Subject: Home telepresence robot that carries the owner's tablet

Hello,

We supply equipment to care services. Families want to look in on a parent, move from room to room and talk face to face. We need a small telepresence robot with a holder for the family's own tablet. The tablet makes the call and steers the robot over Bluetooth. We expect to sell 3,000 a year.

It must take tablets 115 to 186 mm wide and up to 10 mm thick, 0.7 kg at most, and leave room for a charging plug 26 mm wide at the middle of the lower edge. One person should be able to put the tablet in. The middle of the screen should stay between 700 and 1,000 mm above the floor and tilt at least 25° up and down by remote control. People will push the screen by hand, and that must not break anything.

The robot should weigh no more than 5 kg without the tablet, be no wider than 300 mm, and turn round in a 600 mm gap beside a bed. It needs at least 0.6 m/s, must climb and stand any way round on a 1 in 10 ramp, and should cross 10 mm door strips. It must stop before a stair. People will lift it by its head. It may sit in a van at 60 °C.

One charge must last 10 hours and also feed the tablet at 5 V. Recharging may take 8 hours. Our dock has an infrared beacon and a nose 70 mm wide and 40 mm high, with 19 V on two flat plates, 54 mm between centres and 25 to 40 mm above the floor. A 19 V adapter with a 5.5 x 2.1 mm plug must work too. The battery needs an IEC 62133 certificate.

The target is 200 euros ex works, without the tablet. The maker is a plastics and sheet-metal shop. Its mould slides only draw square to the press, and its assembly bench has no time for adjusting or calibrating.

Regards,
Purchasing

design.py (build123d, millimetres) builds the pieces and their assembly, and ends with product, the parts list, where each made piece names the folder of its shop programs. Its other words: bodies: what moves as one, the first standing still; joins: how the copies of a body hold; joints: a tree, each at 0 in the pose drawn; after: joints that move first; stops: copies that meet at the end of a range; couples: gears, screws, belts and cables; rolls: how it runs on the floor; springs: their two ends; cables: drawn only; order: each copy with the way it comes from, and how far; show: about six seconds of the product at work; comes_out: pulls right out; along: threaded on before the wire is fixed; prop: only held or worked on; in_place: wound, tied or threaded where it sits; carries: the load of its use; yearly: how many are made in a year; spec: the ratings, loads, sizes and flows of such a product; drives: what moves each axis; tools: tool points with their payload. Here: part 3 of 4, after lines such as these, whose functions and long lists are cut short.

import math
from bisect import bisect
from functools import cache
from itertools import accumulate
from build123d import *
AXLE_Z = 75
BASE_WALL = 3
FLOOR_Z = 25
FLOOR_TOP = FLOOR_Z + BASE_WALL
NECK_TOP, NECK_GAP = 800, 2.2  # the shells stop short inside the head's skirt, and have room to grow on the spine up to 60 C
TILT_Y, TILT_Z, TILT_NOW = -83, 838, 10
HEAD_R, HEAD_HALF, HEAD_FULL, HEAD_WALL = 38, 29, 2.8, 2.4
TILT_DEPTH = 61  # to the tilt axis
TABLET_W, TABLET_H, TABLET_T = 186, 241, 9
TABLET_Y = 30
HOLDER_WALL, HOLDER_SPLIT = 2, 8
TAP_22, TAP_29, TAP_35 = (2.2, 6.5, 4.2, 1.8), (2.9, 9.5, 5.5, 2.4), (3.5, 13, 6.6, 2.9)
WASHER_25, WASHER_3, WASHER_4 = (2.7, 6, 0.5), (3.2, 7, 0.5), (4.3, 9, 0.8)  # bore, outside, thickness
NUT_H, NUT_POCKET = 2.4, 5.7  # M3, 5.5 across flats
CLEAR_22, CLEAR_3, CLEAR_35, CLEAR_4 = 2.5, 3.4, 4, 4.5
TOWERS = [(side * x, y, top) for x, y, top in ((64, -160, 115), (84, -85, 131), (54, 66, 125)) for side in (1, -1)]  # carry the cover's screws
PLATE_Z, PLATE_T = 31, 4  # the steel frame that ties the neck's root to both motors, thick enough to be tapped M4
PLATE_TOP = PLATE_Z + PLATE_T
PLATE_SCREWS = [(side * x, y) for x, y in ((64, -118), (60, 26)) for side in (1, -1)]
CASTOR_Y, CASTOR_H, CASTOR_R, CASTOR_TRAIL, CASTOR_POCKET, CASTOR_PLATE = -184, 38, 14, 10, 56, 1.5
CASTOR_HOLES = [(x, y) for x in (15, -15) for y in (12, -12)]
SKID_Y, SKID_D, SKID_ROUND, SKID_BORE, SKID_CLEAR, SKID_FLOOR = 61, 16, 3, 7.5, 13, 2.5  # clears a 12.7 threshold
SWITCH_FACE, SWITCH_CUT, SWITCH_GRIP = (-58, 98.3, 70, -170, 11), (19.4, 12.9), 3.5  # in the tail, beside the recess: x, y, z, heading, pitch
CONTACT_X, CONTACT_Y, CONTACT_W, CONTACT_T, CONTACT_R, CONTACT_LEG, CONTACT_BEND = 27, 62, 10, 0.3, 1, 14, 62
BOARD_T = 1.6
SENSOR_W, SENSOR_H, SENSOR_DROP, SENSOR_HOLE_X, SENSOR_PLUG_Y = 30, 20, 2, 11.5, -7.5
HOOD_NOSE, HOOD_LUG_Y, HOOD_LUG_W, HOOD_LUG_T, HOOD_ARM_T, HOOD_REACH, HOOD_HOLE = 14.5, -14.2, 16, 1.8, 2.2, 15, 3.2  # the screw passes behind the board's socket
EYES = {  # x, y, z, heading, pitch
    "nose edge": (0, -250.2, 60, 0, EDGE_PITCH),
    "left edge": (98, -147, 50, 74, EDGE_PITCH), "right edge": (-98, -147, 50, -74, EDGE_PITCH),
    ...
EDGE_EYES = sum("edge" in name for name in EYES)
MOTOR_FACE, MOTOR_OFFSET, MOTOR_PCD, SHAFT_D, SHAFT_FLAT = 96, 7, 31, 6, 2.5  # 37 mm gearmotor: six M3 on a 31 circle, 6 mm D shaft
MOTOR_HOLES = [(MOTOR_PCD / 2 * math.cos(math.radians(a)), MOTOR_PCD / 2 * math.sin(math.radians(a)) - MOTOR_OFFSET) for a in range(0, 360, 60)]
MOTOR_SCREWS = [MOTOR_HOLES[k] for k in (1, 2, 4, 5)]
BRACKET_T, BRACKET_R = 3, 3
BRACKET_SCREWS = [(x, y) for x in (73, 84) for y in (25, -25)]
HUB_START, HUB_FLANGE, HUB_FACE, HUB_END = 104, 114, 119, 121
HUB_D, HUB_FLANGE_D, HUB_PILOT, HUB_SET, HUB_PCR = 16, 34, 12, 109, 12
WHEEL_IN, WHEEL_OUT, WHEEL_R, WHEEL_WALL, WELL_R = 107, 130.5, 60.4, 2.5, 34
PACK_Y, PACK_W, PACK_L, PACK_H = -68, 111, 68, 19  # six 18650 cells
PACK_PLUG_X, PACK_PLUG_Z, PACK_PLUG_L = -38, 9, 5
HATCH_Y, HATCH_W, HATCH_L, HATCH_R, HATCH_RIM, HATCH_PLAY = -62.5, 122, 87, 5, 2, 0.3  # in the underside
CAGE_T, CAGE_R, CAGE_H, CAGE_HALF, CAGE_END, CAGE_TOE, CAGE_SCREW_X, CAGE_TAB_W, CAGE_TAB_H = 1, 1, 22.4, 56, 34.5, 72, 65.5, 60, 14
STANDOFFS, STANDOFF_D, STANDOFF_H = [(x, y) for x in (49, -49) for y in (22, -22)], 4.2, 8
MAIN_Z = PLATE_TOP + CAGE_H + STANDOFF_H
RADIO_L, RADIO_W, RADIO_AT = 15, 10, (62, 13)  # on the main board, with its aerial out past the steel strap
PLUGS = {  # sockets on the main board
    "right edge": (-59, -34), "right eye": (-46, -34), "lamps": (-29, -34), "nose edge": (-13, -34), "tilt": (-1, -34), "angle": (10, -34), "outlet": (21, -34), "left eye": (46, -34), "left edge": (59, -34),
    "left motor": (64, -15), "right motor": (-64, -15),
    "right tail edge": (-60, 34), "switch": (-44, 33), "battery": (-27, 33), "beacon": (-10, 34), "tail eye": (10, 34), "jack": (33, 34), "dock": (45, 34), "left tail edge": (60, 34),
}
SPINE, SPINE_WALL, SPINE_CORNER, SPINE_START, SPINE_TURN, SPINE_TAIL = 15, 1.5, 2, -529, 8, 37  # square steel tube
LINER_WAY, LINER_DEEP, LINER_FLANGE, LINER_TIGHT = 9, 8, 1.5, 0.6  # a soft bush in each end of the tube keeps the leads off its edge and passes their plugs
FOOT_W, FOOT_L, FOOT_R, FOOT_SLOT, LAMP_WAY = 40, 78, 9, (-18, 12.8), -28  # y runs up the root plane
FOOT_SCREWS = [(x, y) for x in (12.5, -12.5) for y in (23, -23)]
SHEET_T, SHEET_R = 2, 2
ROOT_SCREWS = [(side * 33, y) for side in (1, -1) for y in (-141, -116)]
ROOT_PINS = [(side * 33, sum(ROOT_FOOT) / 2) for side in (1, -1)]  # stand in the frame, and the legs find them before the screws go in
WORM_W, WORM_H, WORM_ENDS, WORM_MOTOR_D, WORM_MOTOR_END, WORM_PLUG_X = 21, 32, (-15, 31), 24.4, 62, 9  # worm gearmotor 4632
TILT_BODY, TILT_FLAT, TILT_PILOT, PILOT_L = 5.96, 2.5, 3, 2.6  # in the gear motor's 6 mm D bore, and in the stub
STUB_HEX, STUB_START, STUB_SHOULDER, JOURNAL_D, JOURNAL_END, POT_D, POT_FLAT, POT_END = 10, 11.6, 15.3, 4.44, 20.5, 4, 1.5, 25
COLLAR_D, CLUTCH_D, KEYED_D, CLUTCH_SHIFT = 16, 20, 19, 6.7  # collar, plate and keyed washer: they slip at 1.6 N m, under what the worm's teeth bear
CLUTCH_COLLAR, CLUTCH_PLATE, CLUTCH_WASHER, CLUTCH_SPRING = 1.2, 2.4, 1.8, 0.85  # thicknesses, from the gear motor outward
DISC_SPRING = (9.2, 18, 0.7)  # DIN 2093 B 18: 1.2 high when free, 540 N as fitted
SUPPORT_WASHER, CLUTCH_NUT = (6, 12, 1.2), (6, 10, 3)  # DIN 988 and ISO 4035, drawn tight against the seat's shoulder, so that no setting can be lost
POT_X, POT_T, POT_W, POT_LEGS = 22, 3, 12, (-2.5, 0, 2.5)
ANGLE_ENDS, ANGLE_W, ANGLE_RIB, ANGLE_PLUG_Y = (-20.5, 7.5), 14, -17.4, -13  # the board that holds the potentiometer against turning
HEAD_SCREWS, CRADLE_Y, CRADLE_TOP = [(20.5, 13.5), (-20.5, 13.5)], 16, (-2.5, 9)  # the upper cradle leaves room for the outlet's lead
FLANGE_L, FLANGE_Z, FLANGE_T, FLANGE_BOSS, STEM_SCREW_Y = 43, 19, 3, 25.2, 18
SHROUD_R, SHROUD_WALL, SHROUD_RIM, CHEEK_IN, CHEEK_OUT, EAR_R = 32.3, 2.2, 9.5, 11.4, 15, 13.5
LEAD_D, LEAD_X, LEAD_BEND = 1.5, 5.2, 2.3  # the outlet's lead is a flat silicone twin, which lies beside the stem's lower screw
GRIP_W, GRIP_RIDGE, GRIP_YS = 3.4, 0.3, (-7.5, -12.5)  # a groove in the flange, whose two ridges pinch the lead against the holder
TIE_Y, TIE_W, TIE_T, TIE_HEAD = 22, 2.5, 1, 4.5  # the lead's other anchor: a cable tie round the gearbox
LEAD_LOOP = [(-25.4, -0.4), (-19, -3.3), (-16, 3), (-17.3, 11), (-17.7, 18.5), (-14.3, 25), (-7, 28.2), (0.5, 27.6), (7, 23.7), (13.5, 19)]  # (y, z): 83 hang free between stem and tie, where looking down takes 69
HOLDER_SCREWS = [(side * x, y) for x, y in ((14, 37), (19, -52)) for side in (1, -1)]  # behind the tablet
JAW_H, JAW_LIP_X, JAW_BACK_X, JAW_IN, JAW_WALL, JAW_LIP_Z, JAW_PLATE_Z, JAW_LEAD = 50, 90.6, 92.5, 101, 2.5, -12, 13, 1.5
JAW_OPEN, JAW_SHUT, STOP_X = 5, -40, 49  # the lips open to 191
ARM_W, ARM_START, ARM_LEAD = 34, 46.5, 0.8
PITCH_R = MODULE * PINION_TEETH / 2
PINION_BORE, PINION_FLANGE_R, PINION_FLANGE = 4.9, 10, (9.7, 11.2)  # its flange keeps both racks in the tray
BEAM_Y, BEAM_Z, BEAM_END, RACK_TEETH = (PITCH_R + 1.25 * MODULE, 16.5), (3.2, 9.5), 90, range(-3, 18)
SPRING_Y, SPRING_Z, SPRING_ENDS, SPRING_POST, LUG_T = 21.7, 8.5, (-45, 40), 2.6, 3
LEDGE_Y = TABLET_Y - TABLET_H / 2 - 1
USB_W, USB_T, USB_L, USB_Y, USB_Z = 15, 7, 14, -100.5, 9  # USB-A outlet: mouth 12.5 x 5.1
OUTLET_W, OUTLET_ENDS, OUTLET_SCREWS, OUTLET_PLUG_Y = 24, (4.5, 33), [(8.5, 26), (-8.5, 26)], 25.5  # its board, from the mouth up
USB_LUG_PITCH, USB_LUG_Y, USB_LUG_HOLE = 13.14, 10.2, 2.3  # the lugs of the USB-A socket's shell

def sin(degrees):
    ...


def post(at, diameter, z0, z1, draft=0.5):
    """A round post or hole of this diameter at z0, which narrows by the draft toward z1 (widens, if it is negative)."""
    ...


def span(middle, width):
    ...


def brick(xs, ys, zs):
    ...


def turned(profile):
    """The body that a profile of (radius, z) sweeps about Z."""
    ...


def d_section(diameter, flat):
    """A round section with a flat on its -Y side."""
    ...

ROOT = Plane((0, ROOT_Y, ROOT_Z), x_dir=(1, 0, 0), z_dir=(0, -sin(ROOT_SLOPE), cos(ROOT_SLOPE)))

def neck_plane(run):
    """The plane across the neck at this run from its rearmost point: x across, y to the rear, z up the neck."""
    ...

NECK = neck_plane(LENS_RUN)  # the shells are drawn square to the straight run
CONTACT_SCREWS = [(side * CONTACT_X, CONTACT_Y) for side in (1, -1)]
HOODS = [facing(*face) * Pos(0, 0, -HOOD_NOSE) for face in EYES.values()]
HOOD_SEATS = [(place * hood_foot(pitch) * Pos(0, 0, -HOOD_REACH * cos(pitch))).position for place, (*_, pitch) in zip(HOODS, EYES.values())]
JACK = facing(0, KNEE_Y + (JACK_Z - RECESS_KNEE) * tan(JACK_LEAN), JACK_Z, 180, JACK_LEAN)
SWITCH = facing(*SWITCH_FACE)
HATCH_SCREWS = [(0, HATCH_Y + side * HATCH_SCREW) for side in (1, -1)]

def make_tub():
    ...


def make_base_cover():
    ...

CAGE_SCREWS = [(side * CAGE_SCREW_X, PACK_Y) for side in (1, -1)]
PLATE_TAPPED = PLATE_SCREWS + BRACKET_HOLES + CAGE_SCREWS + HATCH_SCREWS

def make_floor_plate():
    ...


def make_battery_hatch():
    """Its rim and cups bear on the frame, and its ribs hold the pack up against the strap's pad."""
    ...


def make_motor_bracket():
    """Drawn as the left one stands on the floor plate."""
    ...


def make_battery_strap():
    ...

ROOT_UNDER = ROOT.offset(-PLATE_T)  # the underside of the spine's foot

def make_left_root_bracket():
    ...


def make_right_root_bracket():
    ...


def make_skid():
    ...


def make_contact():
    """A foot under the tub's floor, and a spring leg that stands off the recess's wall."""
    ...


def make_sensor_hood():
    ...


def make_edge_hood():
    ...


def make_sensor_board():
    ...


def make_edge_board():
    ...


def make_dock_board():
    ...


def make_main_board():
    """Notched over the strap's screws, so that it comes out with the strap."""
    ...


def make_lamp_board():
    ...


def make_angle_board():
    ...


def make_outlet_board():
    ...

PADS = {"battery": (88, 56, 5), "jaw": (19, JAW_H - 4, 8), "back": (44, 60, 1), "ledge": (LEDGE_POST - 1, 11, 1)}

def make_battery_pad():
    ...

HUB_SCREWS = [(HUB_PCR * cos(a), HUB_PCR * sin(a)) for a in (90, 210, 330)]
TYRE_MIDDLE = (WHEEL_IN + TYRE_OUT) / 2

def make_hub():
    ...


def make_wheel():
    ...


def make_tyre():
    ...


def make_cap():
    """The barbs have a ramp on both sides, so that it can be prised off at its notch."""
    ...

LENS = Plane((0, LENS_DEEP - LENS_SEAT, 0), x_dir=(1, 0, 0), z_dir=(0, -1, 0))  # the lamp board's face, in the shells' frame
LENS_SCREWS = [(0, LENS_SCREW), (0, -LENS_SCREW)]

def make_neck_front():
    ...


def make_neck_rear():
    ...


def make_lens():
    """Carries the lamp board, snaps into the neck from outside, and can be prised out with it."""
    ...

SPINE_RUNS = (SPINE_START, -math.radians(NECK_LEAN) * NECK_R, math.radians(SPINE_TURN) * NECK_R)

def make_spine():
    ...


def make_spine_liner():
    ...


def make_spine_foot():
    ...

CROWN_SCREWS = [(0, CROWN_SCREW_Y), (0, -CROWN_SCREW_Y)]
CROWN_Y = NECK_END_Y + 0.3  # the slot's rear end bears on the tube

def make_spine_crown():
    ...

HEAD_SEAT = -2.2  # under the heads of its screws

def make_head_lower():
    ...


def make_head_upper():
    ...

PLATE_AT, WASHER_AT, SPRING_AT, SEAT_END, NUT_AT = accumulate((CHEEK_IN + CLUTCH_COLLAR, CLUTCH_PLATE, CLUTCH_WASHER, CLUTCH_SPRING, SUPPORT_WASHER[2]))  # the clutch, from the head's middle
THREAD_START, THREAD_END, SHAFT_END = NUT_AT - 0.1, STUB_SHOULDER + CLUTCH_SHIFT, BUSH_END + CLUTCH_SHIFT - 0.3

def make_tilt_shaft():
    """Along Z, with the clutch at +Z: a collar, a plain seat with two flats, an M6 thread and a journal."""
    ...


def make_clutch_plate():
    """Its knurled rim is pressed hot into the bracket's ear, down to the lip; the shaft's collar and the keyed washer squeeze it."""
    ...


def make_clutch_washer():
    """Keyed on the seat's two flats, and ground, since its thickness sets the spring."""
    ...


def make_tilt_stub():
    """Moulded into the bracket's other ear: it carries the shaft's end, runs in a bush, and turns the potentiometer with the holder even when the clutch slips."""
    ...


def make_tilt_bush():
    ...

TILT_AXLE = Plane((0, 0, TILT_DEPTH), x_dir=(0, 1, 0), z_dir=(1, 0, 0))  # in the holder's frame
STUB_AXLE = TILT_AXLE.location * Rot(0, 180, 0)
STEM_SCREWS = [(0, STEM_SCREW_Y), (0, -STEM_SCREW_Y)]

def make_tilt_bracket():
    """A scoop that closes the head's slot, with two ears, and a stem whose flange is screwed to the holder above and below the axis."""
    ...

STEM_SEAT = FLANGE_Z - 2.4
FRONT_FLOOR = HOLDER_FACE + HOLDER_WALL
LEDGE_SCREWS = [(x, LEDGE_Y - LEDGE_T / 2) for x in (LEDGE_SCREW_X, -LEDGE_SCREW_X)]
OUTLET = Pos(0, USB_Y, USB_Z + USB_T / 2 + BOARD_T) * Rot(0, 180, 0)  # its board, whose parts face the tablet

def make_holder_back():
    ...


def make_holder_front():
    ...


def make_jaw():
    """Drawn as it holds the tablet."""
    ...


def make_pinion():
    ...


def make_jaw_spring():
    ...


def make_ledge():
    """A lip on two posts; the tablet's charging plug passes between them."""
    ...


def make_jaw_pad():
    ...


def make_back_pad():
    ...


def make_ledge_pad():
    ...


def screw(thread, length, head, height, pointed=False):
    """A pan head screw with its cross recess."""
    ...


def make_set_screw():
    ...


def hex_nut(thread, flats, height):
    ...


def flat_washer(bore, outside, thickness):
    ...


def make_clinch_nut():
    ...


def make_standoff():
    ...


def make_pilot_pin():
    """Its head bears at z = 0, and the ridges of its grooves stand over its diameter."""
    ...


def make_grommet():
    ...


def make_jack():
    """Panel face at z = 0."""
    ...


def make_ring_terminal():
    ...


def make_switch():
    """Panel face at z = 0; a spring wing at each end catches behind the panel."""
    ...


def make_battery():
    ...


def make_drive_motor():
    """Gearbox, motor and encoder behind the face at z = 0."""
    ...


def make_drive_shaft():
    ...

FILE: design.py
def make_castor_plate():
    under = CASTOR_H - CASTOR_PLATE
    with BuildPart() as plate:
        with BuildSketch(Plane.XY.offset(under)):
            RectangleRounded(38, 32, 4)
            with Locations(*CASTOR_HOLES):
                Circle(CLEAR_3 / 2, mode=Mode.SUBTRACT)
        extrude(amount=CASTOR_PLATE)
        add([post((0, 0), 22, under, 33, 0), post((0, 0), 5, 33, 30.4, 0), post((0, 0), 8, 30.4, 29.6, 0)])
    return plate.part


def make_castor_fork():
    with BuildPart() as fork:
        with BuildSketch(Plane.YZ) as side:
            Polygon((-9, 31), (CASTOR_TRAIL - 1, CASTOR_R - 7), (CASTOR_TRAIL + 6, CASTOR_R - 3), (9, 31), align=None)
            fillet(side.vertices().sort_by(Axis.Y)[:2], 3)
        extrude(amount=8, both=True)
        add(brick(span(0, 13), (-20, 30), (0, 31)), mode=Mode.SUBTRACT)
        axle = turned([(0, -9.2), (2, -9.2), (3, -8), (2, -8), (2, 8), (3, 8), (2, 9.2), (0, 9.2)])  # riveted at both ends
        add([post((0, 0), 24, 30.5, 32.95, 0), Plane((0, CASTOR_TRAIL, CASTOR_R), z_dir=(1, 0, 0)) * axle])
        add(post((0, 0), 5.1, 30, 34, 0), mode=Mode.SUBTRACT)
    return fork.part


def make_castor_wheel():
    with BuildPart() as wheel:
        Cylinder(CASTOR_R, 12.6)
        fillet(wheel.edges().filter_by(GeomType.CIRCLE), 2.5)
        Hole(2.04)
        for side in (1, -1):
            with BuildSketch(Plane.XY.offset(side * 6.3)):  # dished between hub and tread
                Circle(CASTOR_R - 4)
                Circle(4.5, mode=Mode.SUBTRACT)
            extrude(amount=-side * 1.5, mode=Mode.SUBTRACT)
    return wheel.part


def make_tilt_motor():
    with BuildPart() as motor:
        with BuildSketch(Plane.YZ):
            with Locations((sum(WORM_ENDS) / 2, 0)):
                RectangleRounded(WORM_ENDS[1] - WORM_ENDS[0], WORM_H, 4)
            Circle(5.03, mode=Mode.SUBTRACT)
        extrude(amount=WORM_W / 2, both=True)
        along = Plane((0, 0, 0), z_dir=(0, 1, 0))
        add([along * post((0, 0), WORM_MOTOR_D, WORM_ENDS[1], WORM_MOTOR_END, 0), along * post((0, 0), 6.5, WORM_MOTOR_END, WORM_MOTOR_END + 2, 0)])
        add(brick(span(WORM_PLUG_X, 5), (WORM_MOTOR_END, WORM_MOTOR_END + 6), span(0, 6)))  # keyed socket
    return motor.part


def sleeve(outside, bore, flat, z0, z1):
    with BuildPart() as body:
        with BuildSketch(Plane.XY.offset(z0)):
            Circle(outside / 2)
            add(d_section(bore, flat), mode=Mode.SUBTRACT)
        extrude(amount=z1 - z0)
    return body.part


def make_tilt_output():
    return sleeve(10, SHAFT_D + 0.04, TILT_FLAT + 0.04, 0.2 - CHEEK_IN, CHEEK_IN - 0.2)


def make_cable_tie():
    """Drawn tight round the gearbox and the outlet's lead on top of it."""
    half, high, lead = WORM_W / 2, WORM_H / 2, span(-LEAD_X, 2 * LEAD_D)
    with BuildSketch() as bundle:
        Polygon((-half, -high), (half, -high), (half, high), *[(x, high + LEAD_D) for x in lead[::-1]], (-half, high), align=None)
    with BuildPart() as tie:
        with BuildSketch(Plane.XZ.offset(-TIE_Y)):
            add(bundle.sketch)
            offset(amount=TIE_T)
            add(bundle.sketch, mode=Mode.SUBTRACT)
        extrude(amount=TIE_W / 2, both=True)
        add(brick((half - TIE_HEAD, half), span(TIE_Y, TIE_HEAD), (high + TIE_T / 2, high + TIE_HEAD)))
    return tie.part


def make_pot_case():
    with BuildPart() as case:
        with BuildSketch(Plane.YZ.offset(POT_X)):
            RectangleRounded(POT_W, POT_W, 1)
            Circle(3.53, mode=Mode.SUBTRACT)
        extrude(amount=POT_T)
        add([brick((POT_X, POT_X + 0.3), (-POT_W / 2, -POT_W / 2 - 2), span(z, 1)) for z in POT_LEGS])
    return case.part


def make_pot_rotor():
    return sleeve(7, POT_D + 0.02, POT_FLAT + 0.01, POT_X + 0.1, POT_X + POT_T)


def make_disc_spring():
    bore, outside, thickness = DISC_SPRING
    return turned([(bore / 2, CLUTCH_SPRING - thickness), (outside / 2, 0), (outside / 2, thickness), (bore / 2, CLUTCH_SPRING)])


def make_outlet():
    with BuildPart() as outlet:
        add(brick(span(0, USB_W), (0, USB_L), span(0, USB_T)))
        add(brick(span(0, 12.5), (-1, 9), span(0, 5.1)), mode=Mode.SUBTRACT)
        add(brick(span(0, 11.1), (0.6, 9), (0.2, 2)))
        add([brick(span(x, 0.4), span(USB_LUG_Y, 2), (USB_T / 2, USB_T / 2 + BOARD_T + 1)) for x in span(0, USB_LUG_PITCH)])
    return outlet.part


def make_radio_module():
    """Lies along X, with its aerial at +X, beyond the screening can."""
    end = RADIO_L / 2
    with BuildPart() as module:
        add([brick((-end, end), span(0, RADIO_W), (0, 0.8)), brick((0.5 - end, end - 4.5), span(0, RADIO_W - 1), (0.8, 2.2))])
    return module.part


SCREEN_W, SCREEN_H, TABLET_EDGE = 148, 197, 5


def make_tablet():
    """Its back at z = 0."""
    with BuildPart() as tablet:
        with BuildSketch():
            RectangleRounded(TABLET_W, TABLET_H, 10)
        extrude(amount=-TABLET_T)
        fillet(tablet.edges().group_by(Axis.Z)[-1], TABLET_EDGE)
        with BuildSketch(Plane.XY.offset(-TABLET_T)):
            Rectangle(SCREEN_W, SCREEN_H)
            with Locations((0, 109.5)):
                Circle(1.6)
            with Locations((0, -109.5)):
                Circle(5.5)
        extrude(amount=0.5, mode=Mode.SUBTRACT)
        with BuildSketch():  # the rear camera, and the seam of the aerial's cover
            with Locations((-79, 107)):
                Circle(3)
            with Locations((0, TABLET_H / 2)):
                RectangleRounded(124, 27, 3)
                RectangleRounded(122.6, 25.6, 2.3, mode=Mode.SUBTRACT)
        extrude(amount=-0.4, mode=Mode.SUBTRACT)
        edge = TABLET_EDGE * (1 - sin(45))
        for origin, along, out, length in (  # volume rocker, mute switch and sleep button on the rounded edge
                ((edge - TABLET_W / 2, 73, -edge), (0, 1, 0), (-1, 0, 1), 20), ((edge - TABLET_W / 2, 93.5, -edge), (0, 1, 0), (-1, 0, 1), 6), ((-74, TABLET_H / 2 - edge, -edge), (1, 0, 0), (0, 1, 1), 10)):
            with BuildSketch(Plane(origin, x_dir=along, z_dir=out)):
                SlotOverall(length, 2.6)
            extrude(amount=0.7, both=True)
    return tablet.part


def make_screen():
    return brick(span(0, SCREEN_W), span(0, SCREEN_H), (-TABLET_T, 0.5 - TABLET_T))


# ---- Places of the links
WHEEL_SIDES = [Rot(0, 0, turn) * Plane((0, 0, AXLE_Z), x_dir=(0, 1, 0), z_dir=(1, 0, 0)).location for turn in (0, 180)]
LEFT, RIGHT = WHEEL_SIDES
HEAD = Pos(0, TILT_Y, TILT_Z)
HOLDER = HEAD * Rot(-TILT_NOW, 0, 0) * Plane((0, -TILT_DEPTH, 0), x_dir=(-1, 0, 0), z_dir=(0, 1, 0)).location
CLUTCH = HOLDER * TILT_AXLE.location  # z runs out along the tilt axis, through the clutch
STUB = HOLDER * STUB_AXLE
ANGLE = HEAD * Plane((POT_X - BOARD_T, 0, 0), x_dir=(0, 1, 0), z_dir=(1, 0, 0)).location
JAWS = [HOLDER * Rot(0, 0, turn) for turn in (180, 0)]  # left, right
SPINE_ENDS = [neck_plane(SPINE_RUNS[-1]).offset(SPINE_TAIL).location, neck_plane(SPINE_START).location * Rot(180, 0, 0)]  # z points out of the tube
TERMINAL_Z = FLOOR_TOP + NUT_H
LAMPS = NECK.location * LENS.location
UPWARD = Rot(180, 0, 0)  # for screws that go in from below
ON_BOARD = Pos(0, 0, -BOARD_T) * UPWARD
EYE_SCREWS = [place * Pos(x, 0, 0) * ON_BOARD for place in HOODS for x in (SENSOR_HOLE_X, -SENSOR_HOLE_X)]

if __name__ == "__main__":
    motor_bracket, drive_motor, drive_shaft, hub, wheel, tyre, cap = make_motor_bracket(), make_drive_motor(), make_drive_shaft(), make_hub(), make_wheel(), make_tyre(), make_cap()
    edge_hood, sensor_hood, edge_board, sensor_board, contact, tilt_bush = make_edge_hood(), make_sensor_hood(), make_edge_board(), make_sensor_board(), make_contact(), make_tilt_bush()
    jaw, jaw_spring, jaw_pad, ledge_pad, spine_liner = make_jaw(), make_jaw_spring(), make_jaw_pad(), make_ledge_pad(), make_spine_liner()
    set_screw, nut, clinch_nut, pilot_pin, standoff, ring_terminal = make_set_screw(), hex_nut(3, 5.5, NUT_H), make_clinch_nut(), make_pilot_pin(), make_standoff(), make_ring_terminal()
    tap_22, tap_22_long, tap_29, tap_35 = screw(*TAP_22, True), screw(2.2, 9.5, 4.2, 1.8, True), screw(*TAP_29, True), screw(*TAP_35, True)
    m3_6, m3_8, m3_10 = (screw(3, length, 5.6, 2.4) for length in (6, 8, 10))
    m4_6, m4_8, m4_10 = (screw(4, length, 8, 3.1) for length in (6, 8, 10))
    washer_3, washer_4 = flat_washer(*WASHER_3), flat_washer(*WASHER_4)
    assembly = Compound(children=[
        Pos() * make_tub(),  # Tub-1
        Pos() * make_base_cover(),  # Base cover-1
        *[Pos(x, y, top - BASE_WALL) * UPWARD * tap_35 for x, y, top in TOWERS],  # Cover screw
        Pos(0, 0, PLATE_Z) * make_floor_plate(),  # Floor plate-1
        *[Pos(x, y, PLATE_Z) * pilot_pin for x, y in ROOT_PINS],  # Pilot pin
        *[Pos(x, y, PLATE_Z - BASE_WALL) * UPWARD * washer_4 for x, y in PLATE_SCREWS],  # Plate washer
        *[Pos(x, y, PLATE_Z - BASE_WALL - WASHER_4[2]) * UPWARD * m4_8 for x, y in PLATE_SCREWS],  # Plate screw
        Pos(0, CASTOR_Y, 0) * make_castor_plate(),  # Castor plate-1
        Pos(0, CASTOR_Y, 0) * make_castor_fork(),  # Castor fork-1
        Pos(0, CASTOR_Y + CASTOR_TRAIL, CASTOR_R) * Rot(0, 90, 0) * make_castor_wheel(),  # Castor wheel-1
        *[Pos(x, CASTOR_Y + y, CASTOR_H - CASTOR_PLATE) * UPWARD * tap_29 for x, y in CASTOR_HOLES],  # Castor screw
        Pos(0, SKID_Y, SKID_CLEAR) * make_skid(),  # Skid-1
        Pos(0, SKID_Y, FLOOR_Z - SKID_FLOOR) * UPWARD * tap_35,  # Skid screw-1
        SWITCH * make_switch(),  # Switch-1

        JACK * make_jack(),  # DC socket-1
        JACK * Pos(0, 0, -BASE_WALL) * UPWARD * hex_nut(8, 13, 4),  # Socket nut-1
        *[Pos(x, y, FLOOR_Z) * contact for x, y in CONTACT_SCREWS],  # Charging contact
        *[Pos(x, y, FLOOR_Z - CONTACT_T - WASHER_3[2]) * UPWARD * m3_10 for x, y in CONTACT_SCREWS],  # Contact screw
        *[Pos(x, y, FLOOR_Z - CONTACT_T) * UPWARD * washer_3 for x, y in CONTACT_SCREWS],  # Contact washer
        *[Pos(x, y, TERMINAL_Z) * ring_terminal for x, y in CONTACT_SCREWS],  # Ring terminal
        *[Pos(x, y, z) * nut for z in (FLOOR_TOP, TERMINAL_Z + 0.8) for x, y in CONTACT_SCREWS],  # Contact nut
        *[place * edge_hood for place in HOODS[:EDGE_EYES]],  # Edge hood
        *[place * sensor_hood for place in HOODS[EDGE_EYES:]],  # Sensor hood
        *[Pos(seat + Vector(0, 0, HOOD_LUG_T)) * tap_29 for seat in HOOD_SEATS],  # Hood screw
        *[place * Pos(0, 0, -BOARD_T) * edge_board for place in HOODS[:EDGE_EYES]],  # Edge board
        *[place * Pos(0, 0, -BOARD_T) * sensor_board for place in HOODS[EDGE_EYES:-1]],  # Sensor board
        HOODS[-1] * Pos(0, 0, -BOARD_T) * make_dock_board(),  # Dock board-1
        *[place * tap_22 for place in EYE_SCREWS],  # Sensor screw
        *[Rot(0, 0, turn) * Pos(0, 0, PLATE_TOP) * motor_bracket for turn in (0, 180)],  # Motor bracket
        *[Rot(0, 0, turn) * Pos(x, y, PLATE_TOP + BRACKET_T) * m4_8 for turn in (0, 180) for x, y in BRACKET_SCREWS],  # Bracket screw
        *[side * Pos(0, 0, MOTOR_FACE) * drive_motor for side in WHEEL_SIDES],  # Drive motor
        *[side * Pos(0, 0, MOTOR_FACE) * drive_shaft for side in WHEEL_SIDES],  # Drive shaft
        *[side * Pos(x, y, MOTOR_FACE + BRACKET_T) * m3_6 for side in WHEEL_SIDES for x, y in MOTOR_SCREWS],  # Motor screw
        *[side * hub for side in WHEEL_SIDES],  # Hub
        *[side * Pos(0, -SHAFT_FLAT - 5, HUB_SET) * Rot(90, 0, 0) * set_screw for side in WHEEL_SIDES],  # Set screw
        *[side * wheel for side in WHEEL_SIDES],  # Wheel
        *[side * tyre for side in WHEEL_SIDES],  # Tyre
        *[side * Pos(x, y, HUB_FACE + WHEEL_WALL) * washer_3 for side in WHEEL_SIDES for x, y in HUB_SCREWS],  # Wheel washer
        *[side * Pos(x, y, HUB_FACE + WHEEL_WALL + WASHER_3[2]) * m3_8 for side in WHEEL_SIDES for x, y in HUB_SCREWS],  # Wheel screw
        *[side * cap for side in WHEEL_SIDES],  # Cap
        Pos(0, PACK_Y, PLATE_TOP) * make_battery(),  # Battery-1
        Pos(0, HATCH_Y, FLOOR_Z) * make_battery_hatch(),  # Battery hatch-1
        *[Pos(x, y, PLATE_Z - BASE_WALL) * UPWARD * washer_4 for x, y in HATCH_SCREWS],  # Hatch washer
        *[Pos(x, y, PLATE_Z - BASE_WALL - WASHER_4[2]) * UPWARD * m4_8 for x, y in HATCH_SCREWS],  # Hatch screw
        Pos(0, PACK_Y, PLATE_TOP + CAGE_H - PADS["battery"][2]) * make_battery_pad(),  # Battery pad-1
        Pos(0, PACK_Y, PLATE_TOP) * make_battery_strap(),  # Battery strap-1
        *[Pos(x, y, PLATE_TOP + CAGE_T) * m4_6 for x, y in CAGE_SCREWS],  # Strap screw
        *[Pos(x, PACK_Y + y, PLATE_TOP + CAGE_H) * standoff for x, y in STANDOFFS],  # Standoff
        Pos(0, PACK_Y, MAIN_Z) * make_main_board(),  # Main board-1
        Pos(RADIO_AT[0], PACK_Y + RADIO_AT[1], MAIN_Z + BOARD_T) * make_radio_module(),  # Radio module-1
        *[Pos(x, PACK_Y + y, MAIN_Z + BOARD_T) * m3_6 for x, y in STANDOFFS],  # Board screw
        Pos() * make_left_root_bracket(),  # Left root bracket-1
        Pos() * make_right_root_bracket(),  # Right root bracket-1
        *[Pos(x, y, PLATE_TOP + SHEET_T) * clinch_nut for x, y in ROOT_SCREWS],  # Clinch nut
        *[Pos(x, y, PLATE_Z) * UPWARD * m4_10 for x, y in ROOT_SCREWS],  # Root screw
        *[ROOT_UNDER.location * Pos(x, y, -SHEET_T) * UPWARD * m4_8 for x, y in FOOT_SCREWS],  # Neck screw
        Pos() * make_spine(),  # Spine-1
        *[end * spine_liner for end in SPINE_ENDS],  # Spine liner
        ROOT_UNDER.location * make_spine_foot(),  # Spine foot-1
        ROOT_UNDER.location * Pos(0, LAMP_WAY) * make_grommet(),  # Grommet-1
        Pos(0, CROWN_Y, NECK_TOP - PLATE_T) * make_spine_crown(),  # Spine crown-1
        NECK.location * make_neck_front(),  # Neck front-1
        NECK.location * make_neck_rear(),  # Neck rear-1
        LAMPS * make_lens(),  # Lens-1
        LAMPS * Pos(0, 0, -BOARD_T) * make_lamp_board(),  # Lamp board-1
        *[LAMPS * Pos(x, y) * ON_BOARD * tap_22 for x, y in LENS_SCREWS],  # Lens screw
        HEAD * make_head_lower(),  # Head lower-1
        HEAD * make_head_upper(),  # Head upper-1
        *[Pos(x, CROWN_Y + y, NECK_TOP + HEAD_WALL) * washer_3 for x, y in CROWN_SCREWS],  # Crown washer
        *[Pos(x, CROWN_Y + y, NECK_TOP + HEAD_WALL + WASHER_3[2]) * m3_8 for x, y in CROWN_SCREWS],  # Crown screw
        *[HEAD * Pos(x, y, HEAD_SEAT) * UPWARD * tap_29 for x, y in HEAD_SCREWS],  # Head screw
        HEAD * make_tilt_motor(),  # Tilt motor-1
        HEAD * make_cable_tie(),  # Cable tie-1
        CLUTCH * make_tilt_output(),  # Tilt output-1
        CLUTCH * make_tilt_shaft(),  # Tilt shaft-1
        CLUTCH * make_clutch_plate(),  # Clutch plate-1
        CLUTCH * Pos(0, 0, WASHER_AT) * make_clutch_washer(),  # Clutch washer-1
        CLUTCH * Pos(0, 0, SPRING_AT) * make_disc_spring(),  # Disc spring-1
        CLUTCH * Pos(0, 0, SEAT_END) * flat_washer(*SUPPORT_WASHER),  # Support washer-1
        CLUTCH * Pos(0, 0, NUT_AT) * hex_nut(*CLUTCH_NUT),  # Clutch nut-1
        STUB * make_tilt_stub(),  # Tilt stub-1
        *[place * tilt_bush for place in (STUB, CLUTCH * Pos(0, 0, CLUTCH_SHIFT))],  # Tilt bush
        ANGLE * make_angle_board(),  # Angle board-1
        HEAD * make_pot_case(),  # Potentiometer-1
        STUB * make_pot_rotor(),  # Potentiometer rotor-1
        HOLDER * make_tilt_bracket(),  # Tilt bracket-1
        HOLDER * make_holder_back(),  # Holder back-1
        *[HOLDER * Pos(x, y, STEM_SEAT) * UPWARD * tap_29 for x, y in STEM_SCREWS],  # Stem screw
        HOLDER * make_holder_front(),  # Holder front-1
        *[HOLDER * Pos(x, y, HOLDER_SPLIT - 2) * UPWARD * tap_29 for x, y in HOLDER_SCREWS],  # Holder screw
        *[place * jaw for place in JAWS],  # Jaw
        HOLDER * make_pinion(),  # Pinion-1
        HOLDER * Pos(0, 0, PINION_FLANGE[1] + 0.2) * flat_washer(*WASHER_25),  # Pinion washer-1
        HOLDER * Pos(0, 0, PINION_FLANGE[1] + 0.2 + WASHER_25[2]) * tap_22,  # Pinion screw-1
        *[place * Pos(SPRING_ENDS[0], SPRING_Y, SPRING_Z) * Rot(0, 90, 0) * jaw_spring for place in JAWS],  # Jaw spring
        *[place * Pos(JAW_IN, 0, (JAW_LIP_Z + JAW_PLATE_Z) / 2 - 2) * Rot(0, -90, 0) * jaw_pad for place in JAWS],  # Jaw pad
        HOLDER * make_ledge(),  # Ledge-1
        *[HOLDER * Pos(x, y, FRONT_FLOOR) * tap_22_long for x, y in LEDGE_SCREWS],  # Ledge screw
        *[HOLDER * Pos(x, LEDGE_Y, -5) * Rot(-90, 0, 0) * ledge_pad for x, _ in LEDGE_SCREWS],  # Ledge pad
        HOLDER * Pos(0, -5, 0) * make_back_pad(),  # Back pad-1
        HOLDER * Pos(0, USB_Y, USB_Z) * make_outlet(),  # USB outlet-1
        HOLDER * OUTLET * make_outlet_board(),  # Outlet board-1
        *[HOLDER * OUTLET * Pos(x, y, BOARD_T) * tap_22 for x, y in OUTLET_SCREWS],  # Outlet screw
        HOLDER * Pos(0, TABLET_Y, 0) * make_tablet(),  # Tablet-1
        HOLDER * Pos(0, TABLET_Y, 0) * make_screen(),  # Tablet screen-1
    ])


# ---- The product
def at(place, x=0, y=0, z=0):
    return [round(v, 2) for v in (place * Pos(x, y, z)).position]


def way(place, x=0, y=0, z=0):
    return [round(v, 4) for v in (place * Pos(x, y, z)).position - place.position]


def copies(name, *numbers):
    return [f"{name}-{k}" for k in numbers]


def made(name, material, finish, **more):
    return {name: {"folder": name.lower().replace(" ", "_"), "material": material, "finish": finish, **more}}


def tapped(d, pitch, spots, z0, z1):
    return [{"male": False, "d": d, "pitch": pitch, "from": [x, y, z0], "to": [x, y, z1]} for x, y in spots]


def put(names, source, travel, **more):
    return {"put": [names] if isinstance(names, str) else names, "from": list(source), "travel": travel, **more}


def group(name, first, *steps):
    return {"group": name, "steps": [{"put": [first] if isinstance(first, str) else first}, *steps]}


def cable(d, finish, points, first=None, last=None, bodies=()):
    """A lead through these points; it leaves the first and meets the last in the directions given."""
    spots = [Vector(*p) for p in points]
    ways = [(b - p).normalized() + (p - a).normalized() for a, p, b in zip(spots, spots[1:], spots[2:])]
    ways = [Vector(*first) if first else spots[1] - spots[0], *ways, Vector(*last) if last else spots[-1] - spots[-2]]
    names = [*bodies, *["base"] * (len(spots) - len(bodies))]
    return {"d": d, "finish": finish, "through": [[name, [round(v, 1) for v in p], [round(v, 3) for v in w.normalized()]] for name, p, w in zip(names, spots, ways)]}


def to_plug(name, shift=0):
    """The last two points of a lead that ends in a socket of the main board."""
    x, y = PLUGS[name]
    return [(x + shift, PACK_Y + y, MAIN_Z + BOARD_T + 12), (x + shift, PACK_Y + y, MAIN_Z + BOARD_T)]


def sensor_lead(name, *via):
    place, (x, y) = HOODS[list(EYES).index(name)], PLUGS[name]
    over = (x, PACK_Y + y + math.copysign(11, y), MAIN_Z + 25)
    return cable(3.6, "grey PVC", [at(place, 0, SENSOR_PLUG_Y, -BOARD_T), at(place, 0, SENSOR_PLUG_Y, -8), *via, over, *to_plug(name)], way(place, z=-1), DOWN)


def service_loop(x):
    """Slack by which the cover lifts 120 before its leads are unplugged."""
    return [(x, -135, 104), (x, -90, 120), (x, -50, 128), (x, -34, 112), (x, -52, 97)]


def up_the_neck(x, y, name, lane, shift=0):
    """From the head down inside the spine, and on in its lane to its own socket on the main board."""
    top = [at(SPINE_ENDS[0], x, y, z) for z in (3, -LINER_DEEP - 2)]
    runs = [at(neck_plane(run).location, x, y) for run in (80, 0, -100, -200, -300, -400, SPINE_START + LINER_DEEP + 2, SPINE_START - 4)]
    return [*top, *runs, (lane + shift - 4, -168, 110), *service_loop(lane + shift), (PLUGS[name][0] + shift, -90, 93), *to_plug(name, shift)]


def outlet_lead(aside, finish):
    """One core of the twin: pinched under the stem's flange, free in a loop inside the scoop, tied on the gearbox, and on down the neck."""
    x, pinched, top = LEAD_X + aside, FLANGE_Z + (LEAD_D - GRIP_RIDGE) / 2, (WORM_H + LEAD_D) / 2
    held = [at(HOLDER * OUTLET, -aside, OUTLET_PLUG_Y, BOARD_T + 1.5), at(HOLDER, aside, -60, 10.5), *[at(HOLDER, x, y, z) for y, z in (
        (-34, 14.5), (-22, 17.9), (-16, 19.6), *[(y, pinched) for y in GRIP_YS[::-1]], (-5, 19.8), (-2.8, 20.6), (-1.6, 23), (-0.5, 31))]]
    free = [at(HEAD, -x, y, z) for y, z in (*LEAD_LOOP, *[(y, top) for y in (*span(TIE_Y, TIE_W), WORM_ENDS[1] - 3)])]
    down = [at(HEAD, x, y - aside, z) for x, y, z in ((-8.5 - aside / 2, 34, 15), (-15, 37, 4), (-12, 37, -14))]
    return cable(LEAD_D, finish, [*held, *free, *down, *up_the_neck(-1.4, -aside, "outlet", 13, aside)], way(HOLDER, y=1), DOWN, ["holder"] * len(held))


UP, DOWN, AHEAD = (0, 0, 1), (0, 0, -1), (0, -1, 0)
FRONT, BACK = way(HOLDER, z=-1), way(HOLDER, z=1)
NECK_FRONT, NECK_BACK = list(-NECK.y_dir), list(NECK.y_dir)
RACK_RATIO = math.radians(PITCH_R)  # mm a degree
EYE_PIECES = [*[(f"Edge hood-{k}", f"Edge board-{k}") for k in range(1, EDGE_EYES + 1)], *zip(copies("Sensor hood", 1, 2, 3, 4), [*copies("Sensor board", 1, 2, 3), "Dock board-1"])]
WHITE, BLACK, STEEL = "#f3f3f6 plastic", "#18181a plastic", "zinc steel"
DRIVE_MOTOR = "DC gear motor 37D 100:1, 12 V 14 W, with 3.3 V Hall encoder"
TILT_MOTOR = "DC worm gear motor 4632-370 1000:1, 12 V 3 W, hollow 6 mm D output"
CASTOR = "swivel castor 28 mm with ball race"
POT = "hollow-shaft potentiometer 10 k, 4 mm D bore, surface mount"
TABLET = "tablet 9.7 inch, the owner's"
SCREWS = {  # the machine screws, the set screws and the clutch's nut carry a locking patch
    "TAPPING 2.2x6.5": ["Sensor screw", "Lens screw", "Pinion screw", "Outlet screw"], "TAPPING 2.2x9.5": ["Ledge screw"],
    "TAPPING 2.9x9.5": ["Castor screw", "Hood screw", "Head screw", "Stem screw", "Holder screw"], "TAPPING 3.5x13": ["Cover screw", "Skid screw"],
    "ISO7045 M3x6": ["Motor screw", "Board screw"], "ISO7045 M3x8": ["Crown screw", "Wheel screw"], "ISO7045 M3x10": ["Contact screw"],
    "ISO7045 M4x6": ["Strap screw"], "ISO7045 M4x8": ["Plate screw", "Hatch screw", "Bracket screw", "Neck screw"], "ISO7045 M4x10": ["Root screw"],
    "ISO7089 M2.5": ["Pinion washer"], "ISO7089 M3": ["Wheel washer", "Crown washer"], "ISO7089 M4": ["Plate washer", "Hatch washer"], "DIN137 M3": ["Contact washer"],
    "ISO4026 M4x5": ["Set screw"], "ISO4032 M3": ["Contact nut"], "ISO4035 M6": ["Clutch nut"], "ISO4035 M8x1": ["Socket nut"],
    "CLINCH M4": ["Clinch nut"], "STANDOFF M3x8": ["Standoff"], "JACK 5.5x2.1": ["DC socket"],
}

product = {
    "name": "Telepresence robot",
    "yearly": 3000,
    "pieces": {
        **made("Tub", "ABS", BLACK), **made("Base cover", "ABS", WHITE), **made("Battery hatch", "ABS", BLACK),
        **made("Floor plate", "mild steel S235", STEEL, threads=tapped(4, 0.7, PLATE_TAPPED, PLATE_T, 0)),
        **made("Motor bracket", "mild steel S235", STEEL), **made("Battery strap", "steel DC01", STEEL),
        **made("Left root bracket", "steel DC01", STEEL), **made("Right root bracket", "steel DC01", STEEL),
        **made("Battery pad", "foam", "dark grey foam"), **made("Skid", "acetal (POM)", BLACK), **made("Charging contact", "phosphor bronze", "nickel", flexible=True),
        **made("Edge hood", "ABS", BLACK), **made("Sensor hood", "ABS", BLACK),  # carbon black, which stops infrared
        **{name: piece for board in ("Edge", "Sensor", "Dock", "Main", "Lamp", "Angle", "Outlet") for name, piece in made(f"{board} board", "FR4", "green").items()},
        **made("Hub", "aluminium 6061-T6", "aluminium"), **made("Wheel", "ABS", WHITE), **made("Tyre", "rubber NR", "black rubber"), **made("Cap", "ABS", "#5fb848 plastic"),
        **made("Spine", "mild steel S235", STEEL), **made("Spine foot", "mild steel S235", STEEL), **made("Spine crown", "mild steel S235", STEEL),
        **made("Spine liner", "TPE", "black rubber"), **made("Neck front", "ABS", WHITE), **made("Neck rear", "ABS", WHITE), **made("Lens", "PC", "#86d33c plastic"),
        **made("Head lower", "ABS", WHITE), **made("Head upper", "ABS", WHITE),
        **made("Tilt shaft", "free-cutting steel 11SMnPb30", "steel", threads=[{"male": True, "d": 6, "pitch": 1, "from": [0, 0, THREAD_END], "to": [0, 0, THREAD_START]}]),
        **made("Tilt stub", "free-cutting steel 11SMnPb30", "steel"), **made("Clutch plate", "brass C360", "brass"), **made("Clutch washer", "stainless steel 304", "steel"),
        **made("Tilt bush", "acetal (POM)", WHITE), **made("Tilt bracket", "PA6-GF30", WHITE), **made("Pinion", "acetal (POM)", WHITE),
        **made("Holder back", "ABS", WHITE), **made("Holder front", "ABS", "#4a4a52 plastic"), **made("Jaw", "PC-ABS", WHITE), **made("Ledge", "PC-ABS", WHITE),
        **made("Jaw spring", "spring steel", "steel"), **made("Jaw pad", "foam", "#d8d8dc foam"), **made("Back pad", "rubber EPDM", "black rubber"), **made("Ledge pad", "rubber EPDM", "#d8d8dc rubber"),
        "Drive motor": {"bought": DRIVE_MOTOR, "finish": "steel", "grams": 198, "threads": tapped(3, 0.5, MOTOR_HOLES, 0, -4)},
        "Drive shaft": {"bought": DRIVE_MOTOR, "finish": "steel", "grams": 6.5},
        "Tilt motor": {"bought": TILT_MOTOR, "finish": "steel", "grams": 150},
        "Tilt output": {"bought": TILT_MOTOR, "finish": "brass", "grams": 9},
        "Potentiometer": {"bought": POT, "finish": "#2050a0 plastic", "grams": 1},
        "Potentiometer rotor": {"bought": POT, "finish": WHITE, "grams": 0.2},
        "Castor plate": {"bought": CASTOR, "finish": STEEL, "material": "steel DC01", "grams": 22},
        "Castor fork": {"bought": CASTOR, "finish": STEEL, "material": "steel DC01", "grams": 16},
        "Castor wheel": {"bought": CASTOR, "finish": "#303032 plastic", "material": "PA6", "grams": 8},
        "Battery": {"bought": "lithium-ion battery pack 3S2P 18650, 11.1 V 5 Ah, with protection board, thermistor and keyed socket", "finish": "#2f6fc0 plastic", "grams": 300},
        "Switch": {"bought": "snap-in rocker switch 21 x 15, 10 A", "finish": BLACK, "material": "PA6", "grams": 4},
        "Grommet": {"bought": "rubber grommet, 8 mm bore, for an 11 mm hole", "finish": "black rubber", "material": "rubber EPDM", "grams": 0.6},
        "Pilot pin": {"bought": "grooved pin ISO 8746 4 x 10, with round head and pilot point", "finish": STEEL, "material": "cold-heading steel C10C", "grams": 1.4},
        "Disc spring": {"bought": "disc spring DIN 2093 B 18", "finish": "blackened steel", "material": "spring steel", "grams": 1},
        "Support washer": {"bought": "hardened support washer DIN 988 S 6 x 12", "finish": "steel", "material": "spring steel", "grams": 0.8},
        "Cable tie": {"bought": "cable tie 2.5 x 150", "finish": BLACK, "material": "PA6", "grams": 0.4},
        "Ring terminal": {"bought": "crimp ring terminal M3", "finish": "tin", "material": "copper", "grams": 0.5},
        "USB outlet": {"bought": "USB-A socket 5 V 2 A, to be soldered on a board", "finish": "steel", "grams": 2},
        "Radio module": {"bought": "Bluetooth Low Energy module 15 x 10, 3.3 V, with its own aerial and radio approval", "finish": "steel", "grams": 1},
        "Tablet": {"bought": TABLET, "finish": "#ececee plastic", "grams": 610, "prop": True},
        "Tablet screen": {"bought": TABLET, "finish": "#101012 plastic", "grams": 40, "prop": True},
        **{name: {"bought": standard} for standard, names in SCREWS.items() for name in names},
    },
    "bodies": {
        "base": ["Tub-1"],
        **{f"{side} wheel": [*(f"{name}-{k}" for name in ("Drive shaft", "Hub", "Set screw", "Wheel", "Tyre", "Cap")), *(copy for name in ("Wheel washer", "Wheel screw") for copy in copies(name, 3 * k - 2, 3 * k - 1, 3 * k))] for k, side in ((1, "left"), (2, "right"))},
        "castor fork": ["Castor fork-1"],
        "castor wheel": ["Castor wheel-1"],
        "holder": [
            "Tilt output-1", "Tilt shaft-1", "Clutch plate-1", "Clutch washer-1", "Disc spring-1", "Support washer-1", "Clutch nut-1", "Tilt stub-1", "Potentiometer rotor-1", "Tilt bracket-1",
            "Holder back-1", "Holder front-1", "Ledge-1", "Ledge pad-1", "Ledge pad-2", "Back pad-1", "USB outlet-1", "Outlet board-1", "Pinion washer-1", "Pinion screw-1",
            *copies("Stem screw", 1, 2), *copies("Outlet screw", 1, 2), *copies("Holder screw", 1, 2, 3, 4), *copies("Ledge screw", 1, 2), *copies("Jaw spring", 1, 2),
        ],
        "tablet": ["Tablet-1", "Tablet screen-1"],
        "pinion": ["Pinion-1"],
        "left jaw": ["Jaw-1", "Jaw pad-1"],
        "right jaw": ["Jaw-2", "Jaw pad-2"],
    },
    "joins": [
        ["Spine-1", "Spine foot-1", "weld"], ["Spine-1", "Spine crown-1", "weld"],  # TIG fillets on the plates' inner faces, in a jig
        ["Neck front-1", "Neck rear-1", "glue"],  # solvent cement in the lap; the lamps come out at the front, and each lead draws through with its plug on
        ["Lens-1", "Neck front-1", "snap"], ["Switch-1", "Tub-1", "snap"], ["Grommet-1", "Spine foot-1", "snap"], ["Battery pad-1", "Battery strap-1", "glue"],
        ["Back pad-1", "Holder front-1", "glue"], *[[f"Ledge pad-{k}", "Ledge-1", "glue"] for k in (1, 2)],  # the pads are self-adhesive
        ["Head upper-1", "Head lower-1", "snap"], ["Clutch plate-1", "Tilt bracket-1", "press"], ["Tilt bracket-1", "Tilt stub-1", "overmould"], ["Cable tie-1", "Tilt motor-1", "tie"],
        ["Potentiometer-1", "Angle board-1", "solder"], ["USB outlet-1", "Outlet board-1", "solder"], ["Radio module-1", "Main board-1", "solder"],
        *[[f"Spine liner-{k}", "Spine-1", "press"] for k in (1, 2)],
        *[[f"Pilot pin-{k}", "Floor plate-1", "press"] for k in (1, 2)],
        *[[f"Clinch nut-{k}", f"{side} root bracket-1", "press"] for k, side in enumerate(("Left", "Left", "Right", "Right"), 1)],
        *[[f"Standoff-{k}", "Battery strap-1", "press"] for k in (1, 2, 3, 4)],
        *[join for k in (1, 2) for join in ([f"Tyre-{k}", f"Wheel-{k}", "press"], [f"Cap-{k}", f"Wheel-{k}", "snap"], [f"Jaw pad-{k}", f"Jaw-{k}", "glue"])],
    ],
    "joints": [
        *[{"name": f"{side} wheel", "type": "hinge", "on": "base", "moves": f"{side} wheel", "at": at(place, z=TYRE_MIDDLE), "axis": [1, 0, 0]} for side, place in zip(("left", "right"), WHEEL_SIDES)],
        {"name": "castor swivel", "type": "hinge", "on": "base", "moves": "castor fork", "at": [0, CASTOR_Y, 32], "axis": [0, 0, 1]},
        {"name": "castor wheel", "type": "hinge", "on": "castor fork", "moves": "castor wheel", "at": [0, CASTOR_Y + CASTOR_TRAIL, CASTOR_R], "axis": [1, 0, 0]},
        {"name": "tilt", "type": "hinge", "on": "base", "moves": "holder", "at": [0, TILT_Y, TILT_Z], "axis": [-1, 0, 0], "range": [-30 - TILT_NOW, 30 - TILT_NOW]},
        *[{"name": f"{side} jaw", "type": "slide", "on": "holder", "moves": f"{side} jaw", "at": at(place, ARM_START, sum(BEAM_Y) / 2, sum(BEAM_Z) / 2), "axis": way(place, x=1), "range": [JAW_SHUT, JAW_OPEN]}
          for side, place in zip(("left", "right"), JAWS)],
        {"name": "pinion", "type": "hinge", "on": "holder", "moves": "pinion", "at": at(HOLDER, z=sum(BEAM_Z) / 2), "axis": FRONT, "range": [JAW_SHUT / RACK_RATIO, JAW_OPEN / RACK_RATIO], "after": {"tablet": 130}},  # the jaws shut only when empty
        {"name": "tablet", "type": "slide", "on": "holder", "moves": "tablet", "at": at(HOLDER, 0, 0, -TABLET_T / 2), "axis": way(HOLDER, y=1), "range": [0, 130], "comes_out": True},
    ],
    "couples": [{"follows": f"{side} jaw", "drive": "pinion", "ratio": RACK_RATIO, "between": [f"Jaw-{k}", "Pinion-1"]} for k, side in ((1, "left"), (2, "right"))],  # opening one jaw opens both
    "stops": [
        *[{"joint": f"{side} jaw", "at": end, "between": [f"Jaw-{k}", "Holder front-1"]} for k, side in ((1, "left"), (2, "right")) for end in (JAW_SHUT, JAW_OPEN)],
        {"joint": "tablet", "at": 0, "between": ["Tablet-1", "Ledge pad-1"]},
    ],
    "springs": [
        {"copy": f"Jaw spring-{k}", "from": ["holder", at(place, SPRING_ENDS[0], SPRING_Y, SPRING_Z)], "to": [f"{side} jaw", at(place, SPRING_ENDS[1], SPRING_Y, SPRING_Z)]}
        for k, side, place in zip((1, 2), ("left", "right"), JAWS)],
    "drives": [
        *[{"joint": f"{side} wheel", "by": [f"Drive motor-{k}", f"Drive shaft-{k}"], "rated": 0.4, "peak": 1.0, "speed": 496} for k, side in ((1, "left"), (2, "right"))],  # peak at the bridge's 2.4 A, for sills; the controller holds 0.65 m/s, where the motors would reach 0.73
        {"joint": "tilt", "by": ["Tilt motor-1", "Tilt output-1"], "rated": 1.0, "peak": 1.6, "speed": 30},  # the worm locks itself and would give 2.2; the clutch slips first
    ],
    "tools": [{"on": "Holder front-1", "at": at(HOLDER, 0, TABLET_Y, -TABLET_T / 2), "payload_kg": 0.7}],
    "carries": [{"on": ["Ledge pad-1", "Ledge pad-2"], "newtons": 7}],
    "rolls": {"along": [0, -1, 0], "wheels": [["left wheel", "Tyre-1"], ["right wheel", "Tyre-2"], ["castor wheel", "Castor wheel-1"]]},
    # Rails:  11.1 V, 6.9 A peak, from the protected battery through the 7 A fuse and the rocker switch in the tail, which cuts all drives;
    #         5.2 V, 2 A, from the step-down converter through a load switch, a 2.5 A fuse and a 22 AWG pair to the outlet board, which names itself a 10 W charger;
    #         3.3 V, 0.3 A, from the regulator, for logic, radio, encoders and sensors;
    #         19 V, 1.5 A, from the DC socket or the dock's contacts through a 2 A fuse, and by a diode each to the converter and to the charger, which gives 12.6 V, 1 A and reads the battery's thermistor.
    # Of the battery's 55 Wh, ten hours of calls take 20 (0.8 W for logic and sensors, 6 W for driving a fifth of the time). The controller gives the tablet 25 at most, then shuts the outlet and keeps 10 for the way home.
    # Each wheel motor: a DRV8871 bridge limited to 2.4 A, and two timer inputs for its encoder, by a six-core lead. The controller ramps at 1 m/s2 to 0.65 m/s at most, and reverses at 0.3 m/s; it shorts the windings to stop, and then holds the wheels by their encoders.
    # Braking unloads the driven wheels: from 0.65 m/s, with 20 ms of delay, it stops in 140 mm at a friction of 0.5, 158 at 0.4 and 187 at 0.3, all within the edge sensor's 245.
    # Tilt motor: a DRV8871 limited to 0.9 A, by a pair; angle board: an analogue input, by a three-core lead; both run up the spine with the outlet's pair, each between two plugs of its own.
    # The tilt motor's plug is a JST ZH and the outlet's a JST PH, so that neither fits the other's socket.
    # Five edge and three obstacle sensors: a pulse output and an analogue input, by a four-core lead each; no echo counts as a drop. Dock receiver: a timer input. Radio module: a serial port. Lamps: four outputs, by a five-core lead.
    "cables": [
        sensor_lead("nose edge", (-1, -214, 68), (-4, -190, 74), (-10, -150, 80)),
        *[lead for s, side in ((1, "left"), (-1, "right")) for lead in (
            sensor_lead(f"{side} eye", (s * 30, -205, 54), (s * 38, -170, 72)), sensor_lead(f"{side} edge", (s * 68, -135, 68)), sensor_lead(f"{side} tail edge", (s * 78, 44, 72), (s * 66, 12, 94)))],
        *[sensor_lead(name, (s * 16, 46, 54), (s * 12, 20, 78)) for s, name in ((1, "tail eye"), (-1, "beacon"))],
        *[cable(3.6, "black PVC", [(s * 25, 0, 72), (s * 16, 0, 82), (s * 26, -10, 98), (s * 52, -55, 100), *to_plug(f"{side} motor")], (-s, 0, 0.3), DOWN) for s, side in ((1, "left"), (-1, "right"))],
        cable(4.4, "red PVC", [(PACK_PLUG_X, PACK_Y + PACK_L / 2 + PACK_PLUG_L, PLATE_TOP + PACK_PLUG_Z), (-32, -14, 43), (-14, -1, 41), (4, -2, 46), (4, -14, 62), (-14, -19, 80), (-25, -28, 89), *to_plug("battery")], (0, 1, 0), DOWN),  # with slack to unplug the pack under the hatch
        *[cable(1.8, "red PVC", [at(SWITCH, x, 0, -17), at(SWITCH, 2 * x, 3, -22), (SWITCH_FACE[0] + 4 - 3.3 * x, 64, 84), (-45 - x / 2, 14, 95), (-44 - x / 2, -22, 93), *to_plug("switch", -x / 2)], way(SWITCH, x / 5, 0, -1), DOWN) for x in (3.5, -3.5)],
        *[cable(1.8, finish, [at(JACK, -x, 0, -13), at(JACK, -x, 2, -24), (12 + x, 36, 86), (24 + x, 6, 101), (31 + x, -23, 95), *to_plug("jack", x)], way(JACK, z=-1), DOWN) for x, finish in ((-1.2, "red PVC"), (1.2, "black PVC"))],
        cable(1.8, "red PVC", [(CONTACT_X, CONTACT_Y - 9, TERMINAL_Z + 1.6), (29, 44, 38), (35, 32, 66), (41, 8, 92), (43.5, -23, 91), *to_plug("dock", -1.2)], AHEAD, DOWN),
        cable(1.8, "black PVC", [(-CONTACT_X, CONTACT_Y - 9, TERMINAL_Z + 1.6), (-22, 43, 37), (14, 37, 42), (38, 29, 64), (44, 8, 92), (46.5, -23, 91), *to_plug("dock", 1.2)], AHEAD, DOWN),
        cable(3.4, "grey PVC", [at(LAMPS, z=-BOARD_T), at(LAMPS, 0, -14, -8), at(LAMPS, 0, -42, -6), at(ROOT.location, 0, LAMP_WAY, 3), at(ROOT.location, 0, LAMP_WAY, -10), (-7, -168, 104), *service_loop(-14), (-26, -92, 94), *to_plug("lamps")], way(LAMPS, 0, -0.5, -1), DOWN),
        cable(2.4, "black PVC", [at(HEAD, WORM_PLUG_X, WORM_MOTOR_END + 3.5, -3), at(HEAD, 11, 64.5, -9), at(HEAD, 13, 58, -14), at(HEAD, 12, 50, -16), at(HEAD, 5, 41, -20), *up_the_neck(1.35, 1.1, "tilt", 3)], DOWN, DOWN),
        cable(2, "grey PVC", [at(ANGLE, ANGLE_PLUG_Y, 0, BOARD_T + 0.5), at(HEAD, 23.4, -11.5, 6.5), at(HEAD, 23.5, 0, 9.5), at(HEAD, 24.9, 13.5, 4), at(HEAD, 21, 26, 0), at(HEAD, 13, 34, -14), *up_the_neck(1.35, -1.2, "angle", 8)], UP, DOWN),
        outlet_lead(LEAD_D / 2, "red silicone"), outlet_lead(-LEAD_D / 2, "black silicone"),
    ],
    "order": [
        {"put": ["Tub-1"]},
        put(["Castor plate-1", "Castor fork-1", "Castor wheel-1"], DOWN, 45), put(copies("Castor screw", 1, 2, 3, 4), DOWN, 40),
        put("Skid-1", DOWN, 20), put("Skid screw-1", DOWN, 40), put("Switch-1", way(SWITCH, z=1), 25),
        put("DC socket-1", way(JACK, z=1), 40), put("Socket nut-1", way(JACK, z=-1), 20),
        put(copies("Contact nut", 1, 2), UP, 110), put(copies("Charging contact", 1, 2), DOWN, 25), put(copies("Contact washer", 1, 2), DOWN, 15), put(copies("Contact screw", 1, 2), DOWN, 15),

        put(copies("Ring terminal", 1, 2), UP, 110), put(copies("Contact nut", 3, 4), UP, 110),
        *[step for k, (place, (hood, board)) in enumerate(zip(HOODS, EYE_PIECES), 1) for step in (
            group(f"eye {k}", hood, put(board, way(place, z=-1), 20), put(copies("Sensor screw", 2 * k - 1, 2 * k), way(place, z=-1), 15)),
            {"put": [f"@eye {k}"], "path": [way(place, z=-9), [0, 0, 100]]})],
        put(copies("Hood screw", *range(1, len(HOODS) + 1)), UP, 100),
        group("frame", "Floor plate-1", put(copies("Pilot pin", 1, 2), DOWN, 15)),
        put("@frame", UP, 110), put(copies("Plate washer", 1, 2, 3, 4), DOWN, 20), put(copies("Plate screw", 1, 2, 3, 4), DOWN, 20),
        *[step for k, place in enumerate(WHEEL_SIDES, 1) for step in (
            group(f"drive {k}", [f"Drive motor-{k}", f"Drive shaft-{k}"], put(f"Motor bracket-{k}", way(place, z=1), 60), put(copies("Motor screw", *range(4 * k - 3, 4 * k + 1)), way(place, z=1), 30)),
            put(f"@drive {k}", UP, 110))],
        put(copies("Bracket screw", *range(1, 9)), UP, 100),
        group("strap", "Battery strap-1", put(copies("Standoff", 1, 2, 3, 4), DOWN, 35), put("Battery pad-1", DOWN, 30)),
        put("@strap", UP, 100), put(copies("Strap screw", 1, 2), UP, 100), group("main board", "Main board-1", put("Radio module-1", UP, 10)), put("@main board", UP, 70), put(copies("Board screw", 1, 2, 3, 4), UP, 70),
        group("lamps", "Lens-1", put("Lamp board-1", NECK_BACK, 20), put(copies("Lens screw", 1, 2), NECK_BACK, 20)),
        group("neck", "Spine-1", put("Spine foot-1", -NECK.z_dir, 60), put("Spine crown-1", neck_plane(SPINE_RUNS[-1]).z_dir, 30),
              *[put(f"Spine liner-{k}", way(end, z=1), 15) for k, end in enumerate(SPINE_ENDS, 1)], put("Grommet-1", -ROOT.z_dir, 15),
              put("Neck front-1", NECK_FRONT, 80), put("Neck rear-1", NECK_BACK, 80), put("@lamps", NECK_FRONT, 25)),
        *[group(f"{side.lower()} root", f"{side} root bracket-1", put(copies("Clinch nut", 2 * k - 1, 2 * k), UP, 10)) for k, side in enumerate(("Left", "Right"), 1)],
        group("clamp", "Holder front-1", put("Ledge-1", FRONT, 20), put(copies("Ledge screw", 1, 2), BACK, 25), put(copies("Ledge pad", 1, 2), way(HOLDER, y=1), 10),
              put(copies("Jaw", 1, 2), BACK, 40), put("Pinion-1", BACK, 20), put("Pinion washer-1", BACK, 15), put("Pinion screw-1", BACK, 15),
              put(copies("Jaw spring", 1, 2), BACK, 20), put(copies("Jaw pad", 1, 2), way(HOLDER, y=1), 55)),
        group("outlet", "Outlet board-1", put("USB outlet-1", FRONT, 10)),
        group("angle", "Angle board-1", put(["Potentiometer-1", "Potentiometer rotor-1"], (1, 0, 0), 10)),
        group("bracket", "Tilt stub-1", put("Tilt bracket-1", way(STUB, z=-1), 20)),  # moulded over it
        group("tilt drive", ["Tilt motor-1", "Tilt output-1"], put("@bracket", FRONT, 50),
              *[put(name, way(CLUTCH, z=1), 45) for name in ("Tilt shaft-1", "Clutch plate-1", "Clutch washer-1", "Disc spring-1", "Support washer-1", "Clutch nut-1", "Tilt bush-2")],
              *[put(name, way(STUB, z=1), 20) for name in ("Tilt bush-1", "@angle")], {"put": ["Cable tie-1"], "in_place": "tied"}),
        group("top", "Base cover-1", put("@neck", ROOT.z_dir, 40), put("@left root", DOWN, 140), put("@right root", DOWN, 140), put(copies("Neck screw", 1, 2, 3, 4), -ROOT.z_dir, 30),
              put("Head lower-1", neck_plane(SPINE_RUNS[-1]).z_dir, 30), put(copies("Crown washer", 1, 2), neck_plane(SPINE_RUNS[-1]).z_dir, 50), put(copies("Crown screw", 1, 2), UP, 50), put("@tilt drive", UP, 60), put("Head upper-1", UP, 50), put(copies("Head screw", 1, 2), DOWN, 45),
              put("Holder back-1", FRONT, 30), put(copies("Stem screw", 1, 2), FRONT, 25), put("@outlet", FRONT, 20), put(copies("Outlet screw", 1, 2), FRONT, 20),
              put("@clamp", FRONT, 40), put(copies("Holder screw", 1, 2, 3, 4), FRONT, 25), put("Back pad-1", FRONT, 20)),
